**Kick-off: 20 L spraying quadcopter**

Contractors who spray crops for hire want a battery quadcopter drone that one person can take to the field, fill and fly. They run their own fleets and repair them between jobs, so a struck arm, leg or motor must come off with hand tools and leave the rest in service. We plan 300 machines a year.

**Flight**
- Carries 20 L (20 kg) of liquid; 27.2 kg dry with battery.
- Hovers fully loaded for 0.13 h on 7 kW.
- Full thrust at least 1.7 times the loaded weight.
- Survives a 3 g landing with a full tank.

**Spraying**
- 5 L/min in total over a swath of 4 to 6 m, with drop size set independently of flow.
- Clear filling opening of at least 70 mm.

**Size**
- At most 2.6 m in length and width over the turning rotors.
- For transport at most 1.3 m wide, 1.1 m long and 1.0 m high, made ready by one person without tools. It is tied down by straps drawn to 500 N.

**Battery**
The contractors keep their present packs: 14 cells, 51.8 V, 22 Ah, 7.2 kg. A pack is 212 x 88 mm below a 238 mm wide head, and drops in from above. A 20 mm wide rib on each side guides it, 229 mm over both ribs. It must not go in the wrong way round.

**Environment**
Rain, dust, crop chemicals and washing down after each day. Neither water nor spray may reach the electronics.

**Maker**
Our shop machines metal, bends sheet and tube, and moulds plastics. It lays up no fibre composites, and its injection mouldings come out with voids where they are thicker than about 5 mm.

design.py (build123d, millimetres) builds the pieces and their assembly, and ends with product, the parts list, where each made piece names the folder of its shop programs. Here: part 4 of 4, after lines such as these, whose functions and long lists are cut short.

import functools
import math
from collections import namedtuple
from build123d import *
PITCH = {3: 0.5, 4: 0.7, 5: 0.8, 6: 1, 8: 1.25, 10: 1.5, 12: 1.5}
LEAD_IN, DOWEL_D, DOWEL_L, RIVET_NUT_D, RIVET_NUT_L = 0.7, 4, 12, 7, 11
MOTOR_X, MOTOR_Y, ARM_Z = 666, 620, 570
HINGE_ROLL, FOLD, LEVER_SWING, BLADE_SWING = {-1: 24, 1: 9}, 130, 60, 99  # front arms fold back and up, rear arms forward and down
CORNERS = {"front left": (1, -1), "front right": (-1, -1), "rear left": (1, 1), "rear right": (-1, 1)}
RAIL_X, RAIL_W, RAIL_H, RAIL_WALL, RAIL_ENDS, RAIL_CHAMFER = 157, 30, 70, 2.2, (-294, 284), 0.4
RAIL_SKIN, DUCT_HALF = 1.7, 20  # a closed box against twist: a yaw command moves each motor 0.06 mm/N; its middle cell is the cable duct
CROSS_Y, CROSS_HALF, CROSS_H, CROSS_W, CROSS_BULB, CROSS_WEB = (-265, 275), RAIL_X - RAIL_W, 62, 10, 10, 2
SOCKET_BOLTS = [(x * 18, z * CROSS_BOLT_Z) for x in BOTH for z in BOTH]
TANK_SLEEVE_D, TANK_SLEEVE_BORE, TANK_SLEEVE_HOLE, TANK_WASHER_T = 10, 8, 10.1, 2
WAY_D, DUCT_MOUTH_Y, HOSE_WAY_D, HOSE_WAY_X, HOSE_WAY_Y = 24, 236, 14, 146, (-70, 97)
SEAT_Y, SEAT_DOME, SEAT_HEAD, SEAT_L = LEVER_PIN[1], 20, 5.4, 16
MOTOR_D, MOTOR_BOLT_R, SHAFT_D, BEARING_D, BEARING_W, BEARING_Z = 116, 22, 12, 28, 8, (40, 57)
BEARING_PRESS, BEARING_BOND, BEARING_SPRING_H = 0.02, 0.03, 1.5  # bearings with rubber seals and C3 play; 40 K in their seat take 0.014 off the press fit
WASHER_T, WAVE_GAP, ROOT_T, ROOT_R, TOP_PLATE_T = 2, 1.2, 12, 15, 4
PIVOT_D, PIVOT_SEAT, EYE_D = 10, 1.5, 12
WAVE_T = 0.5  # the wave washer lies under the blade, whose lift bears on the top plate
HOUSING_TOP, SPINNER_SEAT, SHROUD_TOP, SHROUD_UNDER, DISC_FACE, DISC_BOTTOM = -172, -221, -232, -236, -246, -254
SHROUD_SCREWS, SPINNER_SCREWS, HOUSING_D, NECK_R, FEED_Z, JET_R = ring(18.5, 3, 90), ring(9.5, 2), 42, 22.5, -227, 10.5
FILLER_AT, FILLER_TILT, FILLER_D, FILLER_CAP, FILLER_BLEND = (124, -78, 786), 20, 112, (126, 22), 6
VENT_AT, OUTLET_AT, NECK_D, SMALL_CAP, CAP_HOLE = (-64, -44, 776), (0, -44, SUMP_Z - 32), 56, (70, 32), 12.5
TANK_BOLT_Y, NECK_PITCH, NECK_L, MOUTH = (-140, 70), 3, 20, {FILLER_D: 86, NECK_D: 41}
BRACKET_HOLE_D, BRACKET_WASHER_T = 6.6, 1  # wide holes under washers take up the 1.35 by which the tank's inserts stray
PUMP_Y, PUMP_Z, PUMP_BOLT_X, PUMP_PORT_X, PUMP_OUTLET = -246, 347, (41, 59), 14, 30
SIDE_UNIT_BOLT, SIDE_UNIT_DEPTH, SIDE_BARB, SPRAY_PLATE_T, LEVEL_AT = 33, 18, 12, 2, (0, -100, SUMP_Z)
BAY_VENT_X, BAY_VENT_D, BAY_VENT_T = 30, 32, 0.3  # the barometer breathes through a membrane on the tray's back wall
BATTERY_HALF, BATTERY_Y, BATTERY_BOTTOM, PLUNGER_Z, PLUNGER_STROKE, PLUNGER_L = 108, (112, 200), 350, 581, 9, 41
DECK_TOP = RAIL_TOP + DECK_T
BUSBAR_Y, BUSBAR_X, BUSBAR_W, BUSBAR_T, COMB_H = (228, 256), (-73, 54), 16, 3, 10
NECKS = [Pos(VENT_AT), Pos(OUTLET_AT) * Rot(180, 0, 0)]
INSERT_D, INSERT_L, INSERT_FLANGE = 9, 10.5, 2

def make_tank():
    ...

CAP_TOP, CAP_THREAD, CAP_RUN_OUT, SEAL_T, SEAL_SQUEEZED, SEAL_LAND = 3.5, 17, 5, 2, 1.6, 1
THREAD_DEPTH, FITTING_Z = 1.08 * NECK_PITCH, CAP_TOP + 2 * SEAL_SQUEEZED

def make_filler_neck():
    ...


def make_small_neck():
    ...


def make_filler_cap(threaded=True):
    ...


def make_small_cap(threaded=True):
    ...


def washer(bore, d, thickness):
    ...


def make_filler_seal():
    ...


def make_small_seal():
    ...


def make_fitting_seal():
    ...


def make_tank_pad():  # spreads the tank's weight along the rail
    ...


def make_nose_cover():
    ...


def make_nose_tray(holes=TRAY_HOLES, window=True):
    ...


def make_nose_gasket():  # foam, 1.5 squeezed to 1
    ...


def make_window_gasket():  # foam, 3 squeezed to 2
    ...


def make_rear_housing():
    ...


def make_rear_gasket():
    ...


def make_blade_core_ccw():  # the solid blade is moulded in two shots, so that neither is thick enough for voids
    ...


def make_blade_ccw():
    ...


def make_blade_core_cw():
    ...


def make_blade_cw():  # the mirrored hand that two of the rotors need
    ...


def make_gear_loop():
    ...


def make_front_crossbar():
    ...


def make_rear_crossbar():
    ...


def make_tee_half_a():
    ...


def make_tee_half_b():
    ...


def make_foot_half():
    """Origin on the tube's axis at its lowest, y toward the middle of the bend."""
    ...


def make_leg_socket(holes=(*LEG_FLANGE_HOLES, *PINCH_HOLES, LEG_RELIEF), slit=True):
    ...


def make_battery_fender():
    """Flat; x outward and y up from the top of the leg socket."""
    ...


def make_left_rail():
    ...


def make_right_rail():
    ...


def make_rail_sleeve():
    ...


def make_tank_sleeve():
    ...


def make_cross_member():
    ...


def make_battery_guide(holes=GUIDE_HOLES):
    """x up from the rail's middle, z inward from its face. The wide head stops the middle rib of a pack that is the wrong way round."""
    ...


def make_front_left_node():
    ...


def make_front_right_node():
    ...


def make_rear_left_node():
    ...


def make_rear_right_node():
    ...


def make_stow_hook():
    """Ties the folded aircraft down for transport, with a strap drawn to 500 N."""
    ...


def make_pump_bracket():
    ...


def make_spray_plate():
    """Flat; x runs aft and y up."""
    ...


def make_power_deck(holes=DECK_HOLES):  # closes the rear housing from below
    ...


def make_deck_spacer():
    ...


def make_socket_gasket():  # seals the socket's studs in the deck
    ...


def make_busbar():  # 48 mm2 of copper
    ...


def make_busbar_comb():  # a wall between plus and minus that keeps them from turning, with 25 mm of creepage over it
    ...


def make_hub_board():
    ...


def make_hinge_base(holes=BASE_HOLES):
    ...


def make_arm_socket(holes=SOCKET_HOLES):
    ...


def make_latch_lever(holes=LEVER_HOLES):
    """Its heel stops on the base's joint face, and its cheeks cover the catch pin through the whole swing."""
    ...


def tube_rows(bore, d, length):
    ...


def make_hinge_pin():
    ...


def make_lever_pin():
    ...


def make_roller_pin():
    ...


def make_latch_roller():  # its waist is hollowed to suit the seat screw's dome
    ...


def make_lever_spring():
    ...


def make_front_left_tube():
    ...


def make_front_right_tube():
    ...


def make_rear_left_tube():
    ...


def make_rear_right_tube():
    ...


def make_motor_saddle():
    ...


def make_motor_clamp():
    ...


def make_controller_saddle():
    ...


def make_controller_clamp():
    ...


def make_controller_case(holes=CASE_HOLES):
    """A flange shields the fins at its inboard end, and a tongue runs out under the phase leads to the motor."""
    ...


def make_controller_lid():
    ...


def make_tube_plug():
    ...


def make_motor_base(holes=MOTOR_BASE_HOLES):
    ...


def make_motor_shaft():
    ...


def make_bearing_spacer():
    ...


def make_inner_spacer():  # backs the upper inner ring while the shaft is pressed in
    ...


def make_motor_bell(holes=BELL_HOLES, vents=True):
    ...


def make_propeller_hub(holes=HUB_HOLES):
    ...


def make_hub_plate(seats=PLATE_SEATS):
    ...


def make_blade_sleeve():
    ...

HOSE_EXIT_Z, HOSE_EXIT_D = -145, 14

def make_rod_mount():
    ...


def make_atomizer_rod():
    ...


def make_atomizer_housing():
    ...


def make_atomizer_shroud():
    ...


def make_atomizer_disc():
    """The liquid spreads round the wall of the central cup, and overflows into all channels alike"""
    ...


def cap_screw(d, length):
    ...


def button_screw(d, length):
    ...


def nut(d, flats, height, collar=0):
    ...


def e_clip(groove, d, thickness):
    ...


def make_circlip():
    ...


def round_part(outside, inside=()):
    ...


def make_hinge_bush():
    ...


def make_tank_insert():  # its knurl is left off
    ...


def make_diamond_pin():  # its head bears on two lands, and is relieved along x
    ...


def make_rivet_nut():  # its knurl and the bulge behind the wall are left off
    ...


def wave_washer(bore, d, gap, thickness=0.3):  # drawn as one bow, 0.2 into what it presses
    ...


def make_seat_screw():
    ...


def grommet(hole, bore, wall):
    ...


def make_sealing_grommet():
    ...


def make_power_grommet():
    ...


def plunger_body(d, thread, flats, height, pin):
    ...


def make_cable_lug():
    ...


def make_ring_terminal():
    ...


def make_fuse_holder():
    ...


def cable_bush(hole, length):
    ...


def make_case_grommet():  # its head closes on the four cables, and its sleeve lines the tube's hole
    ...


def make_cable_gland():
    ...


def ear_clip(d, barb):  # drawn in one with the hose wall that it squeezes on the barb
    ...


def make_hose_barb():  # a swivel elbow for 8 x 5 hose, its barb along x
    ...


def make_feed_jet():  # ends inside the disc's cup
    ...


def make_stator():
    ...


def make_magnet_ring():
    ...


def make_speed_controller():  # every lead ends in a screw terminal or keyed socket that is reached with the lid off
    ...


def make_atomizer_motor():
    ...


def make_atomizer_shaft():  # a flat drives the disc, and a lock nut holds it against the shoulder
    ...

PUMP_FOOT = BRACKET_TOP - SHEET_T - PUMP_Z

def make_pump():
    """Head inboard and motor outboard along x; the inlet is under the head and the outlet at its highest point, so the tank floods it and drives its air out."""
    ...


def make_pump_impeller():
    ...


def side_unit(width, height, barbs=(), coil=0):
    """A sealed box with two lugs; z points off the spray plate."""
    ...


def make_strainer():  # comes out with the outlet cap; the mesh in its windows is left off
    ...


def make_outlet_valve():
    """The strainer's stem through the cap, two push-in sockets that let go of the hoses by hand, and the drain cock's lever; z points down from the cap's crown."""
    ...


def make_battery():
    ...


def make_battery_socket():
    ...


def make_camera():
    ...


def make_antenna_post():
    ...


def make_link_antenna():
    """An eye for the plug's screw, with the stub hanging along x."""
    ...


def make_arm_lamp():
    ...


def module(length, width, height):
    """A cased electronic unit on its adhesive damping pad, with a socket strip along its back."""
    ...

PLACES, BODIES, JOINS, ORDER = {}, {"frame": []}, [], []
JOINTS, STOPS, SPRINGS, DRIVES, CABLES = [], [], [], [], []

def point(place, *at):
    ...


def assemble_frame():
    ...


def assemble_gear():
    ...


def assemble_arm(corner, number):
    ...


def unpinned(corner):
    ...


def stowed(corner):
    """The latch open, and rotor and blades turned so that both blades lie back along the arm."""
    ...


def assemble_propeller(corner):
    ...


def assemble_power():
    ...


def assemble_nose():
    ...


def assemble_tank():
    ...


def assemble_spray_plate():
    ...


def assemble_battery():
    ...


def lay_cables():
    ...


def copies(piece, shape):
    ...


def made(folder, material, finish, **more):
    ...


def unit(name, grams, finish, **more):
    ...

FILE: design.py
def thread(male, d, start, end, pitch=None):
    return {"male": male, "d": d, "pitch": pitch or PITCH[d], "from": list(start), "to": list(end)}


def running(turns, spray):
    """Diagonal rotors turn the same way; pumps and discs run together."""
    return {**{f"{corner} rotor": side * end * 360 * turns for corner, (side, end) in CORNERS.items()},
            **{name: 360 * spray for name in ("left pump", "right pump", "rear left atomizer", "rear right atomizer")}}


ALLOY, ANODISED, BLACK, GREY = "aluminium 6061-T6", "#18191b anodised", "black plastic", "#3a3c42 plastic"

if __name__ == "__main__":
    assemble_frame()
    assemble_gear()
    for number, corner in enumerate(CORNERS, 1):
        assemble_arm(corner, number)
    assemble_power()
    assemble_tank()
    assemble_spray_plate()
    assemble_nose()
    for corner in CORNERS:
        assemble_propeller(corner)
    assemble_battery()
    lay_cables()
    parked = {joint: angle + running(9, 12).get(joint, 0) for corner in CORNERS for joint, angle in stowed(corner).items()}

    assembly = Compound(children=[
        *copies("Left rail", make_left_rail()),  # Left rail
        *copies("Right rail", make_right_rail()),  # Right rail
        *copies("Rail sleeve", make_rail_sleeve()),  # Rail sleeve
        *copies("Tank sleeve", make_tank_sleeve()),  # Tank sleeve
        *copies("Cross member", make_cross_member()),  # Cross member
        *copies("Battery guide", make_battery_guide()),  # Battery guide
        *copies("Front left node", make_front_left_node()),  # Front left node
        *copies("Front right node", make_front_right_node()),  # Front right node
        *copies("Rear left node", make_rear_left_node()),  # Rear left node
        *copies("Rear right node", make_rear_right_node()),  # Rear right node
        *copies("Hinge base", make_hinge_base()),  # Hinge base
        *copies("Arm socket", make_arm_socket()),  # Arm socket
        *copies("Hinge pin", make_hinge_pin()),  # Hinge pin
        *copies("Lever pin", make_lever_pin()),  # Lever pin
        *copies("Latch lever", make_latch_lever()),  # Latch lever
        *copies("Roller pin", make_roller_pin()),  # Roller pin
        *copies("Latch roller", make_latch_roller()),  # Latch roller
        *copies("Lever spring", make_lever_spring()),  # Lever spring
        *copies("Front left tube", make_front_left_tube()),  # Front left tube
        *copies("Front right tube", make_front_right_tube()),  # Front right tube
        *copies("Rear left tube", make_rear_left_tube()),  # Rear left tube
        *copies("Rear right tube", make_rear_right_tube()),  # Rear right tube
        *copies("Motor saddle", make_motor_saddle()),  # Motor saddle
        *copies("Motor clamp", make_motor_clamp()),  # Motor clamp
        *copies("Controller saddle", make_controller_saddle()),  # Controller saddle
        *copies("Controller clamp", make_controller_clamp()),  # Controller clamp
        *copies("Controller case", make_controller_case()),  # Controller case
        *copies("Controller lid", make_controller_lid()),  # Controller lid
        *copies("Tube plug", make_tube_plug()),  # Tube plug
        *copies("Motor base", make_motor_base()),  # Motor base
        *copies("Motor bell", make_motor_bell()),  # Motor bell
        *copies("Motor shaft", make_motor_shaft()),  # Motor shaft
        *copies("Bearing spacer", make_bearing_spacer()),  # Bearing spacer
        *copies("Inner spacer", make_inner_spacer()),  # Inner spacer
        *copies("Propeller hub", make_propeller_hub()),  # Propeller hub
        *copies("Hub plate", make_hub_plate()),  # Hub plate
        *copies("Blade sleeve", make_blade_sleeve()),  # Blade sleeve
        *copies("Blade CCW", make_blade_ccw()),  # Blade CCW
        *copies("Blade CW", make_blade_cw()),  # Blade CW
        *copies("Blade core CCW", make_blade_core_ccw()),  # Blade core CCW
        *copies("Blade core CW", make_blade_core_cw()),  # Blade core CW
        *copies("Rod mount", make_rod_mount()),  # Rod mount
        *copies("Atomizer rod", make_atomizer_rod()),  # Atomizer rod
        *copies("Atomizer housing", make_atomizer_housing()),  # Atomizer housing
        *copies("Atomizer shroud", make_atomizer_shroud()),  # Atomizer shroud
        *copies("Atomizer disc", make_atomizer_disc()),  # Atomizer disc
        *copies("Leg socket", make_leg_socket()),  # Leg socket
        *copies("Gear loop", make_gear_loop()),  # Gear loop
        *copies("Front crossbar", make_front_crossbar()),  # Front crossbar
        *copies("Rear crossbar", make_rear_crossbar()),  # Rear crossbar
        *copies("Tee half A", make_tee_half_a()),  # Tee half A
        *copies("Tee half B", make_tee_half_b()),  # Tee half B
        *copies("Foot half", make_foot_half()),  # Foot half
        *copies("Battery fender", make_battery_fender()),  # Battery fender
        *copies("Stow hook", make_stow_hook()),  # Stow hook
        *copies("Tank", make_tank()),  # Tank
        *copies("Filler neck", make_filler_neck()),  # Filler neck
        *copies("Small neck", make_small_neck()),  # Small neck
        *copies("Filler cap", make_filler_cap()),  # Filler cap
        *copies("Small cap", make_small_cap()),  # Small cap
        *copies("Filler seal", make_filler_seal()),  # Filler seal
        *copies("Small seal", make_small_seal()),  # Small seal
        *copies("Fitting seal", make_fitting_seal()),  # Fitting seal
        *copies("Tank pad", make_tank_pad()),  # Tank pad
        *copies("Pump bracket", make_pump_bracket()),  # Pump bracket
        *copies("Spray plate", make_spray_plate()),  # Spray plate
        *copies("Nose cover", make_nose_cover()),  # Nose cover
        *copies("Nose tray", make_nose_tray()),  # Nose tray
        *copies("Nose gasket", make_nose_gasket()),  # Nose gasket
        *copies("Window gasket", make_window_gasket()),  # Window gasket
        *copies("Rear housing", make_rear_housing()),  # Rear housing
        *copies("Rear gasket", make_rear_gasket()),  # Rear gasket
        *copies("Socket gasket", make_socket_gasket()),  # Socket gasket
        *copies("Power deck", make_power_deck()),  # Power deck
        *copies("Deck spacer", make_deck_spacer()),  # Deck spacer
        *copies("Busbar", make_busbar()),  # Busbar
        *copies("Busbar comb", make_busbar_comb()),  # Busbar comb
        *copies("Hub board", make_hub_board()),  # Hub board
        *copies("Cap screw M3x6", cap_screw(3, 6)),  # Cap screw M3x6
        *copies("Cap screw M4x12", cap_screw(4, 12)),  # Cap screw M4x12
        *copies("Cap screw M4x16", cap_screw(4, 16)),  # Cap screw M4x16
        *copies("Cap screw M5x16", cap_screw(5, 16)),  # Cap screw M5x16
        *copies("Cap screw M5x20", cap_screw(5, 20)),  # Cap screw M5x20
        *copies("Cap screw M5x25", cap_screw(5, 25)),  # Cap screw M5x25
        *copies("Cap screw M5x80", cap_screw(5, 80)),  # Cap screw M5x80
        *copies("Button screw M3x8", button_screw(3, 8)),  # Button screw M3x8
        *copies("Button screw M3x20", button_screw(3, 20)),  # Button screw M3x20
        *copies("Button screw M4x8", button_screw(4, 8)),  # Button screw M4x8
        *copies("Button screw M4x10", button_screw(4, 10)),  # Button screw M4x10
        *copies("Button screw M4x14", button_screw(4, 14)),  # Button screw M4x14
        *copies("Button screw M4x20", button_screw(4, 20)),  # Button screw M4x20
        *copies("Button screw M4x40", button_screw(4, 40)),  # Button screw M4x40
        *copies("Button screw M5x10", button_screw(5, 10)),  # Button screw M5x10
        *copies("Button screw M5x12", button_screw(5, 12)),  # Button screw M5x12
        *copies("Button screw M5x20", button_screw(5, 20)),  # Button screw M5x20
        *copies("Button screw M5x30", button_screw(5, 30)),  # Button screw M5x30
        *copies("Button screw M5x40", button_screw(5, 40)),  # Button screw M5x40
        *copies("Button screw M6x12", button_screw(6, 12)),  # Button screw M6x12
        *copies("Button screw M6x25", button_screw(6, 25)),  # Button screw M6x25
        *copies("Button screw M6x30", button_screw(6, 30)),  # Button screw M6x30
        *copies("Button screw M6x40", button_screw(6, 40)),  # Button screw M6x40
        *copies("Tapping screw", round_part([(0.6, -9.5), (2.9, -7.2), (2.9, 0), (5.5, 0), (5.5, 1.4), (3.6, 2.4)])),  # Tapping screw
        *copies("Lock nut M4", nut(4, 7, 3.2, 1.8)),  # Lock nut M4
        *copies("Lock nut M5", nut(5, 8, 4.7, 1.5)),  # Lock nut M5
        *copies("Lock nut M8", nut(8, 13, 6.8, 2.4)),  # Lock nut M8
        *copies("Thin nut M8", nut(8, 13, 4)),  # Thin nut M8
        *copies("Back nut M12", nut(12, 18, 6)),  # Back nut M12
        *copies("Washer M4", washer(4.3, 9, 0.8)),  # Washer M4
        *copies("Washer M5", washer(5.3, 10, BRACKET_WASHER_T)),  # Washer M5
        *copies("Wide washer M5", washer(5.3, 15, TANK_WASHER_T)),  # Wide washer M5
        *copies("Dowel", round_part(tube_rows(0, DOWEL_D, DOWEL_L)[0])),  # Dowel
        *copies("Diamond pin", make_diamond_pin()),  # Diamond pin
        *copies("Insert M3", round_part([(4, -4), (4, 0)], [(3, -4), (3, 0)])),  # Insert M3
        *copies("Insert M5", round_part([(6, -6), (6, 0)], [(5, -6), (5, 0)])),  # Insert M5
        *copies("Friction washer", washer(10.5, 20, WASHER_T)),  # Friction washer
        *copies("E-clip 8", e_clip(8, 16, 1)),  # E-clip 8
        *copies("E-clip 5", e_clip(5, 11, 0.7)),  # E-clip 5
        *copies("Seat screw", make_seat_screw()),  # Seat screw
        *copies("Wave washer", wave_washer(10.5, 18, WAVE_GAP, WAVE_T)),  # Wave washer
        *copies("Terminal stud", round_part([(5, 0), (5, 11.4), (3.8, 12)])),  # Terminal stud
        *copies("Bearing outer ring", washer(17.7, BEARING_D, BEARING_W)),  # Bearing outer ring
        *copies("Bearing inner ring", washer(SHAFT_D, 17.1, BEARING_W)),  # Bearing inner ring
        *copies("Circlip", make_circlip()),  # Circlip
        *copies("Bearing spring", wave_washer(21, 27, BEARING_SPRING_H)),  # Bearing spring
        *copies("Hinge bush", make_hinge_bush()),  # Hinge bush
        *copies("Blade bush", washer(PIVOT_D + 0.03, EYE_D, ROOT_T)),  # Blade bush
        *copies("Tank insert", make_tank_insert()),  # Tank insert
        *copies("Rivet nut", make_rivet_nut()),  # Rivet nut
        *copies("Grommet", make_sealing_grommet()),  # Grommet
        *copies("Vent membrane", washer(0, BAY_VENT_D, BAY_VENT_T)),  # Vent membrane
        *copies("Rail grommet", grommet(HOSE_WAY_D, 10, RAIL_H / 2 - DUCT_HALF)),  # Rail grommet
        *copies("Frame grommet", grommet(WAY_D, 19, CROSS_WEB)),  # Frame grommet
        *copies("Duct grommet", grommet(WAY_D, 19, RAIL_SKIN)),  # Duct grommet
        *copies("Power grommet", make_power_grommet()),  # Power grommet
        *copies("Cable lug", make_cable_lug()),  # Cable lug
        *copies("Ring terminal", make_ring_terminal()),  # Ring terminal
        *copies("Fuse holder", make_fuse_holder()),  # Fuse holder
        *copies("Arm bush", cable_bush(16, 12)),  # Arm bush
        *copies("Case grommet", make_case_grommet()),  # Case grommet
        *copies("Cable gland", make_cable_gland()),  # Cable gland
        *copies("Stator", make_stator()),  # Stator
        *copies("Magnet ring", make_magnet_ring()),  # Magnet ring
        *copies("Speed controller", make_speed_controller()),  # Speed controller
        *copies("Atomizer motor", make_atomizer_motor()),  # Atomizer motor
        *copies("Atomizer shaft", make_atomizer_shaft()),  # Atomizer shaft
        *copies("Pump", make_pump()),  # Pump
        *copies("Pump impeller", make_pump_impeller()),  # Pump impeller
        *copies("Spray hub", side_unit(50, 64)),  # Spray hub
        *copies("Flow meter", side_unit(50, 40, (-SIDE_BARB, SIDE_BARB))),  # Flow meter
        *copies("Spray valve", side_unit(50, 40, (-SIDE_BARB, SIDE_BARB), 13)),  # Spray valve
        *copies("Level switch", round_part([(8, -36), (8, -8), (10, -6), (10, 0), (16, 0), (16, 4), (8, 8)])),  # Level switch
        *copies("Breather", round_part([(12, -11), (12, 0), (22, 0), (22, 1.5), (18, 2.5)], [(4, -11), (4, 2.5)])),  # Breather
        *copies("Outlet valve", make_outlet_valve()),  # Outlet valve
        *copies("Strainer", make_strainer()),  # Strainer
        *copies("Battery", make_battery()),  # Battery
        *copies("Battery socket", make_battery_socket()),  # Battery socket
        *copies("Plunger body", plunger_body(12, PLUNGER_L, 17, 5, 6)),  # Plunger body
        *copies("Plunger pin", round_part([(4, -49), (6, -48), (6, 5), (12, 5), (12, 13), (21, 15), (21, 20)])),  # Plunger pin
        *copies("Catch body", plunger_body(8, 6, 10, 6, 5)),  # Catch body
        *copies("Catch pin", round_part([(4, -12.3), (5, -11.8), (5, 6), (12, 6), (12, 11), (17, 12.5), (17, 15), (14, 16)])),  # Catch pin
        *copies("Camera", make_camera()),  # Camera
        *copies("Antenna post", make_antenna_post()),  # Antenna post
        *copies("Link antenna", make_link_antenna()),  # Link antenna
        *copies("Arm lamp", make_arm_lamp()),  # Arm lamp
        *copies("Flight controller", module(72, 46, 22)),  # Flight controller
        *copies("Receiver", module(62, 44, 18)),  # Receiver
        *copies("Hose barb", make_hose_barb()),  # Hose barb
        *copies("Feed jet", make_feed_jet()),  # Feed jet
        *copies("Rod bush", cable_bush(HOSE_EXIT_D, 4)),  # Rod bush
        *copies("Hose clip 8", ear_clip(8, 6)),  # Hose clip 8
        *copies("Hose clip 12", ear_clip(12, 10)),  # Hose clip 12
    ])

    product = {
        "name": "Agricultural spraying quadcopter, 20 L",
        "yearly": 300,
        "pieces": {
            "Left rail": made("left_rail", ALLOY, ANODISED),
            "Right rail": made("right_rail", ALLOY, ANODISED),
            "Rail sleeve": made("rail_sleeve", ALLOY, "aluminium"),
            "Tank sleeve": made("tank_sleeve", ALLOY, "aluminium"),
            "Cross member": made("cross_member", ALLOY, ANODISED),
            "Battery guide": made("battery_guide", "acetal (POM)", BLACK),
            "Front left node": made("front_left_node", ALLOY, ANODISED),
            "Front right node": made("front_right_node", ALLOY, ANODISED),
            "Rear left node": made("rear_left_node", ALLOY, ANODISED),
            "Rear right node": made("rear_right_node", ALLOY, ANODISED),
            "Hinge base": made("hinge_base", ALLOY, ANODISED),
            "Arm socket": made("arm_socket", ALLOY, ANODISED),
            "Hinge pin": made("hinge_pin", "stainless steel 303", "stainless steel"),
            "Lever pin": made("lever_pin", "stainless steel 303", "stainless steel"),
            "Latch lever": made("latch_lever", ALLOY, ANODISED),
            "Roller pin": made("roller_pin", "stainless steel 303", "stainless steel"),
            "Latch roller": made("latch_roller", "stainless steel 420", "stainless steel"),
            "Lever spring": made("lever_spring", "stainless spring steel 301", "stainless steel"),
            "Front left tube": made("front_left_tube", ALLOY, ANODISED),
            "Front right tube": made("front_right_tube", ALLOY, ANODISED),
            "Rear left tube": made("rear_left_tube", ALLOY, ANODISED),
            "Rear right tube": made("rear_right_tube", ALLOY, ANODISED),
            "Motor saddle": made("motor_saddle", ALLOY, ANODISED),
            "Motor clamp": made("motor_clamp", ALLOY, ANODISED),
            "Controller saddle": made("controller_saddle", ALLOY, ANODISED),
            "Controller clamp": made("controller_clamp", ALLOY, ANODISED),
            "Controller case": made("controller_case", ALLOY, ANODISED),
            "Controller lid": made("controller_lid", ALLOY, ANODISED),
            "Tube plug": made("tube_plug", "ABS", BLACK),
            "Motor base": made("motor_base", ALLOY, ANODISED),
            "Motor bell": made("motor_bell", ALLOY, ANODISED),
            "Motor shaft": made("motor_shaft", "stainless steel 303", "stainless steel"),
            "Bearing spacer": made("bearing_spacer", ALLOY, "aluminium"),
            "Inner spacer": made("inner_spacer", "stainless steel 303", "stainless steel"),
            "Propeller hub": made("propeller_hub", ALLOY, ANODISED),
            "Hub plate": made("hub_plate", ALLOY, ANODISED),
            "Blade sleeve": made("blade_sleeve", "stainless steel 303", "stainless steel"),
            "Blade CCW": made("blade_ccw", "PA6-GF30", "#2b2e35 plastic"),
            "Blade CW": made("blade_cw", "PA6-GF30", "#2b2e35 plastic"),
            "Blade core CCW": made("blade_core_ccw", "PA6-GF30", "#2b2e35 plastic"),
            "Blade core CW": made("blade_core_cw", "PA6-GF30", "#2b2e35 plastic"),
            "Rod mount": made("rod_mount", ALLOY, ANODISED),
            "Atomizer rod": made("atomizer_rod", ALLOY, ANODISED),
            "Atomizer housing": made("atomizer_housing", ALLOY, ANODISED),
            "Atomizer shroud": made("atomizer_shroud", "acetal (POM)", BLACK),
            "Atomizer disc": made("atomizer_disc", "acetal (POM)", BLACK),
            "Leg socket": made("leg_socket", ALLOY, ANODISED),
            "Gear loop": made("gear_loop", ALLOY, ANODISED),
            "Front crossbar": made("front_crossbar", ALLOY, ANODISED),
            "Rear crossbar": made("rear_crossbar", ALLOY, ANODISED),
            "Tee half A": made("tee_half_a", "PA6-GF30", BLACK),
            "Tee half B": made("tee_half_b", "PA6-GF30", BLACK),
            "Foot half": made("foot_half", "rubber EPDM", "black rubber"),
            "Battery fender": made("battery_fender", "aluminium 5052-H32", ANODISED),
            "Stow hook": made("stow_hook", "aluminium 5052-H32", ANODISED),
            "Tank": made("tank", "HDPE", "#e8eaf0 plastic"),
            "Filler neck": made("filler_neck", "HDPE", "#e8eaf0 plastic", threads=[thread(True, FILLER_D, (0, 0, -5), (0, 0, 2 - NECK_L), NECK_PITCH)]),
            "Small neck": made("small_neck", "HDPE", "#e8eaf0 plastic", threads=[thread(True, NECK_D, (0, 0, -5), (0, 0, 2 - NECK_L), NECK_PITCH)]),
            "Filler cap": made("filler_cap", "PP", BLACK, threads=[thread(False, FILLER_D, (0, 0, -CAP_THREAD), (0, 0, -CAP_RUN_OUT), NECK_PITCH)]),
            "Small cap": made("small_cap", "PP", BLACK, threads=[thread(False, NECK_D, (0, 0, -CAP_THREAD), (0, 0, -CAP_RUN_OUT), NECK_PITCH)]),
            "Filler seal": made("filler_seal", "rubber FKM", "black rubber"),
            "Small seal": made("small_seal", "rubber FKM", "black rubber"),
            "Fitting seal": made("fitting_seal", "rubber FKM", "black rubber"),
            "Tank pad": made("tank_pad", "rubber EPDM", "black rubber"),
            "Pump bracket": made("pump_bracket", "aluminium 5052-H32", ANODISED),
            "Spray plate": made("spray_plate", "aluminium 5052-H32", ANODISED),
            "Nose cover": made("nose_cover", "ASA", GREY),
            "Nose tray": made("nose_tray", "ASA", GREY),
            "Nose gasket": made("nose_gasket", "foam", "dark grey rubber"),
            "Window gasket": made("window_gasket", "foam", "dark grey rubber"),
            "Rear housing": made("rear_housing", "ASA", GREY),
            "Rear gasket": made("rear_gasket", "foam", "dark grey rubber"),
            "Socket gasket": made("socket_gasket", "foam", "dark grey rubber"),

            "Power deck": made("power_deck", "phenolic laminate", BLACK),
            "Deck spacer": made("deck_spacer", "acetal (POM)", BLACK),
            "Busbar": made("busbar", "copper", "copper"),
            "Busbar comb": made("busbar_comb", "phenolic laminate", BLACK),
            "Hub board": made("hub_board", "FR4", "green plastic"),
            "Cap screw M3x6": {"bought": "ISO4762 M3x6", "finish": "stainless steel"},
            "Cap screw M4x12": {"bought": "ISO4762 M4x12", "finish": "stainless steel"},
            "Cap screw M4x16": {"bought": "ISO4762 M4x16", "finish": "stainless steel"},
            "Cap screw M5x16": {"bought": "ISO4762 M5x16", "finish": "stainless steel"},
            "Cap screw M5x20": {"bought": "ISO4762 M5x20", "finish": "stainless steel"},
            "Cap screw M5x25": {"bought": "ISO4762 M5x25", "finish": "stainless steel"},
            "Cap screw M5x80": {"bought": "ISO4762 M5x80", "finish": "stainless steel"},
            "Button screw M3x8": {"bought": "ISO7380 M3x8", "finish": "stainless steel"},
            "Button screw M3x20": {"bought": "ISO7380 M3x20", "finish": "stainless steel"},
            "Button screw M4x8": {"bought": "ISO7380 M4x8", "finish": "stainless steel"},
            "Button screw M4x10": {"bought": "ISO7380 M4x10", "finish": "stainless steel"},
            "Button screw M4x14": {"bought": "ISO7380 M4x14", "finish": "stainless steel"},
            "Button screw M4x20": {"bought": "ISO7380 M4x20", "finish": "stainless steel"},
            "Button screw M4x40": {"bought": "ISO7380 M4x40", "finish": "stainless steel"},
            "Button screw M5x10": {"bought": "ISO7380 M5x10", "finish": "stainless steel"},
            "Button screw M5x12": {"bought": "ISO7380 M5x12", "finish": "stainless steel"},
            "Button screw M5x20": {"bought": "ISO7380 M5x20", "finish": "stainless steel"},
            "Button screw M5x30": {"bought": "ISO7380 M5x30", "finish": "stainless steel"},
            "Button screw M5x40": {"bought": "ISO7380 M5x40", "finish": "stainless steel"},
            "Button screw M6x12": {"bought": "ISO7380 M6x12", "finish": "stainless steel"},
            "Button screw M6x25": {"bought": "ISO7380 M6x25", "finish": "stainless steel"},
            "Button screw M6x30": {"bought": "ISO7380 M6x30", "finish": "stainless steel"},
            "Button screw M6x40": {"bought": "ISO7380 M6x40", "finish": "stainless steel"},
            "Tapping screw": {"bought": "TAPPING 2.9x9.5", "finish": "stainless steel"},
            "Lock nut M4": {"bought": "ISO10511 M4", "finish": "stainless steel"},
            "Lock nut M5": {"bought": "ISO7040 M5", "finish": "stainless steel"},
            "Lock nut M8": {"bought": "ISO7040 M8", "finish": "stainless steel"},
            "Thin nut M8": {"bought": "ISO4035 M8", "finish": "stainless steel"},
            "Back nut M12": {"bought": "ISO4035 M12x1.5", "finish": "stainless steel"},
            "Washer M4": {"bought": "ISO7089 M4", "finish": "stainless steel"},
            "Washer M5": {"bought": "ISO7089 M5", "finish": "stainless steel"},
            "Wide washer M5": unit("thick wide washer DIN 7349 M5, 5.3 x 15 x 2", 2.4, "stainless steel", material="stainless steel 304"),
            "Dowel": {"bought": "ISO2338 4x12", "finish": "stainless steel"},
            "Diamond pin": unit("shouldered diamond locating pin, ground shank 4 p6 x 6, collar 6 x 1, head 3.95 x 5", 1, "stainless steel", material="stainless steel 304"),
            "Insert M3": {"bought": "INSERT M3x4"},
            "Insert M5": {"bought": "INSERT M5x6"},
            "Friction washer": {"bought": "NYLON M10"},
            "E-clip 8": {"bought": "DIN6799 8", "finish": "stainless steel"},
            "E-clip 5": {"bought": "DIN6799 5", "finish": "stainless steel"},
            "Seat screw": unit("setting bolt M8 x 16 with a hardened domed head", 12, "zinc steel", material="alloy steel 42CrMo4", threads=[thread(True, 8, (0, 0, 0), (0, 0, -SEAT_L))]),
            "Wave washer": unit("wave washer 10.5 x 18 x 0.5, one bow, 1.7 high when free", 0.7, "stainless steel", material="stainless spring steel 301", flexible=True),
            "Terminal stud": {"bought": "STUD M5x12", "finish": "stainless steel"},
            "Bearing outer ring": {"bought": "BEARING 6001"},
            "Bearing inner ring": {"bought": "BEARING 6001"},
            "Circlip": unit("circlip DIN 471 12 x 1", 0.6, "stainless steel", material="stainless spring steel 301", flexible=True),
            "Bearing spring": unit("wave washer for bearing preload 21 x 27 x 0.3, 3 high when free", 0.6, "stainless steel", material="stainless spring steel 301", flexible=True),
            "Hinge bush": unit("flanged polymer plain bush 10 x 12 x 13", 1, BLACK, material="acetal (POM)"),
            "Blade bush": unit("wrapped bronze plain bush 10 x 12 x 12", 3.5, "bronze", material="phosphor bronze"),
            "Tank insert": unit("blind flanged heat-set insert M5, stainless", 6, "stainless steel", material="stainless steel 304", threads=[thread(False, 5, (0, 0, INSERT_FLANGE), (0, 0, 1.5 - INSERT_L))]),
            "Rivet nut": unit("countersunk knurled rivet nut M5", 1.8, "stainless steel", material="stainless steel 304", threads=[thread(False, 5, (0, 0, 0), (0, 0, -RIVET_NUT_L))]),
            "Grommet": unit("rubber membrane grommet for a 22 hole, pierced by five cables", 2, "black rubber", material="rubber EPDM"),
            "Vent membrane": unit("self-adhesive ePTFE vent membrane 32 x 0.3, oil repellent, IP67", 0.2, "white plastic"),
            "Rail grommet": unit("rubber sleeve grommet for a 14 hole", 2, "black rubber", material="rubber EPDM"),
            "Frame grommet": unit("rubber grommet for a 24 hole", 2, "black rubber", material="rubber EPDM"),
            "Duct grommet": unit("rubber grommet for a 24 hole in a 1.7 wall", 2, "black rubber", material="rubber EPDM"),
            "Power grommet": unit("rubber sealing grommet for a 24 hole and five 5 mm cables", 3, "black rubber", material="rubber EPDM"),
            "Cable lug": unit("tinned copper crimp lug 8 AWG, M5", 8, "zinc steel", material="copper"),
            "Ring terminal": unit("tinned copper ring terminal 2.5 mm2, M5", 1, "zinc steel", material="copper"),
            "Fuse holder": unit("two-pole terminal block with two blade fuses, 5 A and 15 A, 80 V, in the plus pole", 24, BLACK),
            "Arm bush": unit("nylon cable bush for a 16 hole", 0.5, BLACK, material="PA6"),
            "Case grommet": unit("rubber sleeve grommet for a 16 hole, its membrane pierced by four cables", 1, "black rubber", material="rubber EPDM"),
            "Cable gland": unit("cable gland M10 x 1.5", 3, BLACK, threads=[thread(True, 10, (0, 0, 0), (0, 0, -8))]),
            "Stator": unit("frameless outrunner motor kit 104 x 18, 100 rpm/V, 52 V 3000 W, 5000 W for 30 s, windings sealed in epoxy", 520, "copper"),
            "Magnet ring": unit("frameless outrunner motor kit 104 x 18, 100 rpm/V, 52 V 3000 W, 5000 W for 30 s, windings sealed in epoxy", 290, "#4a4744 paint"),
            "Speed controller": unit("potted field-oriented speed controller 52 V 120 A, 150 A peak, PWM input, screw terminals, fused 52 V 10 A auxiliary output with a second PWM line passed through", 110, BLACK),
            "Atomizer motor": unit("sealed brushless motor 32 x 28, 52 V 200 W, with driver and PWM input", 95, BLACK, threads=[thread(False, 3, (x, y, SPINNER_SEAT), (x, y, SPINNER_SEAT + 6)) for x, y in SPINNER_SCREWS]),
            "Atomizer shaft": unit("sealed brushless motor 32 x 28, 52 V 200 W, with driver and PWM input", 20, "stainless steel", threads=[thread(True, 4, (0, 0, DISC_BOTTOM + 1), (0, 0, DISC_BOTTOM - 7))]),
            "Pump": unit("brushless pump motor 52 V 100 W with driver, magnetic impeller head 4 L/min at 1 bar", 340, BLACK, threads=[*[thread(False, 4, (x, 0, PUMP_FOOT), (x, 0, PUMP_FOOT - 9)) for x in PUMP_BOLT_X],
                         thread(False, 6, (PUMP_PORT_X, 0, PUMP_OUTLET), (PUMP_PORT_X, 0, PUMP_OUTLET - 8))]),
            "Pump impeller": unit("brushless pump motor 52 V 100 W with driver, magnetic impeller head 4 L/min at 1 bar", 40, BLACK),
            "Spray hub": unit("sealed spray hub 52 V, CAN with terminator, two pump and two valve outputs", 70, BLACK),
            "Flow meter": unit("two-channel flow meter 5 V, 0.3 to 6 L/min", 80, BLACK),
            "Spray valve": unit("twin direct-acting solenoid valve 52 V 6 W, normally closed, FKM seals", 90, BLACK),
            "Level switch": unit("push-in liquid level switch 5 V with FKM sealing bush", 12, BLACK),
            "Breather": unit("tank breather valve M12 x 1.5", 5, BLACK, threads=[thread(True, 12, (0, 0, 0), (0, 0, -11))]),
            "Outlet valve": unit("tank outlet M12 x 1.5 with a swivel body, two push-in sockets for 12 mm hose and drain cock", 55, BLACK, threads=[thread(True, 12, (0, 0, 0), (0, 0, -12))]),
            "Strainer": unit("push-on strainer basket 32 x 55, 50 mesh", 8, "white plastic", material="PP"),
            "Battery": unit("lithium battery pack 14S 51.8 V 22 Ah in a hard case, with keyed plug, protection, thermistor, fuse, precharge and power switch", 7200, "#45433f plastic"),
            "Battery socket": unit("keyed blade battery socket with floating contacts, 60 V 500 A, with M8 studs", 160, BLACK, threads=[*[thread(False, 4, *[(x, CROSS_Y[1] - CROSS_W / 2 - depth, ARM_Z + z) for depth in (0, 8)]) for x, z in SOCKET_BOLTS],
                                   *[thread(True, 8, (0, y, DECK_TOP), (0, y, DECK_TOP + 14)) for y in BUSBAR_Y]]),
            "Plunger body": unit("spring index plunger M12 x 1.5, 6 mm pin, 9 mm stroke", 36, "stainless steel", threads=[thread(True, 12, (0, 0, 0), (0, 0, -PLUNGER_L))]),
            "Plunger pin": unit("spring index plunger M12 x 1.5, 6 mm pin, 9 mm stroke", 14, BLACK),
            "Catch body": unit("miniature spring index plunger M8, 5 mm pin, 6 mm stroke, self-returning", 5, "blackened steel", threads=[thread(True, 8, (0, 0, 0), (0, 0, -6))]),
            "Catch pin": unit("miniature spring index plunger M8, 5 mm pin, 6 mm stroke, self-returning", 5, BLACK),
            "Camera": unit("sealed camera with two LED lamps 12 V 8 W", 90, "#101012 plastic"),
            "Antenna post": unit("satellite positioning antenna with M8 stud", 40, GREY, threads=[thread(True, 8, (0, 0, 0), (0, 0, -12))]),
            "Link antenna": unit("2.4 GHz stub antenna", 15, BLACK),
            "Arm lamp": unit("LED navigation lamp 52 V 2 W, with a driver for 18 to 75 V", 25, BLACK),
            "Flight controller": unit("flight controller 5 V 5 W with two supply inputs, gyros, accelerometers, barometer and compass, on adhesive pad", 90, BLACK),
            "Receiver": unit("radio and positioning receiver 12 V 4 W, on adhesive pad", 55, BLACK),
            "Hose barb": unit("swivel elbow hose barb M6 for 8 x 5 hose", 4, BLACK, threads=[thread(True, 6, (0, 0, 0), (0, 0, -5))]),
            "Feed jet": unit("straight jet nipple M5, 3.6 bore", 2, "stainless steel", threads=[thread(True, 5, (0, 0, 0), (0, 0, -4))]),
            "Rod bush": unit("nylon cable bush for a 14 hole", 0.3, BLACK, material="PA6"),
            "Hose clip 8": unit("stepless ear hose clamp for 8 mm hose", 1, "stainless steel", material="stainless steel 304"),
            "Hose clip 12": unit("stepless ear hose clamp for 12 mm hose", 1, "stainless steel", material="stainless steel 304"),
        },
        "bodies": BODIES,
        "joins": JOINS,
        "joints": JOINTS,
        "stops": STOPS,
        "springs": SPRINGS,
        "drives": DRIVES,
        "tools": [{"on": "Tank-1", "at": [0, -50, 540], "payload_kg": 20}],
        "balances": True,
        # 51.8 V (58.8 charged), 135 A in hover with a full tank, 390 A for seconds at full thrust and spray, 440 A on a sagged pack: battery (switch, fuse, precharge) - 500 A socket - two busbars.
        #   Each rotor: an 8 AWG pair (34 A in hover, 92 A peak) from lugs of its own to the terminals of its controller (plus on the left, looking outboard), three phase leads to its stator; no brake, no encoder.
        #   Each atomizer motor (4 A) and each front lamp: a three-core silicone lead of 0.5 mm2 from the 52 V auxiliary output of its arm's controller.
        #   Spray hub: a two-core lead from the 15 A fuse; it feeds both pumps (4.2 A, 10.5 A peak on a sagged pack), both valves, flow meter and level switch.
        #   A valve opens before its pump starts, which lets the air out through the atomizer, and shuts when it stops.
        #   Hub board: a two-core lead from the 5 A fuse (0.5 A) to a suppressor and four 100 V converters, each behind a fuse of its own.
        # 5 V, 1 A, twice: the flight controller's main and reserve inputs. 12 V, 1 A, twice: the receiver, and the camera with its lamps.
        # Throttle: a PWM line to each controller and a speed line back. CAN: one line from the flight controller to the spray hub, terminated at both ends. The receiver has a serial port.
        # Disc speed: a fifth PWM line of the flight controller, on the fourth core of each rear signal lead; the controller passes it to the third core of the atomizer's lead. Without pulses the discs stop.
        # Height is held by barometer and satellite positioning; radar is an accessory and is left off
        # Antennas: coaxial leads to the receiver. Stop: the battery's switch cuts every drive, and the remote disarms them.
        "cables": CABLES,
        "order": ORDER,
        "show": [
            {"move": running(2, 0), "seconds": 1},
            {"move": running(9, 12), "seconds": 2.5, "steady": True},
            {"move": {pin: stroke for corner in CORNERS for pin, stroke in unpinned(corner).items()}, "seconds": 0.3},
            {"move": parked, "seconds": 1},
            *[{"move": {f"{end} {side} fold": FOLD}, "seconds": 1} for side in ("left", "right") for end in ("front", "rear")],  # one side at a time, so that it holds on about 12 degrees
            {"move": {f"{corner} stow": 0 for corner in CORNERS}, "seconds": 0.4},
        ],
        "spec": {"grams": 27200, "volts": 51.8, "watts": 7000, "run_hours": 0.13,
                 "flows": [{"of": "water", "bar": 0.05, "in": point(NECKS[1], 0, 0, -40), "out": point(NECKS[1], 7, 30, FITTING_Z + 18), "bore": 5}]},
    }
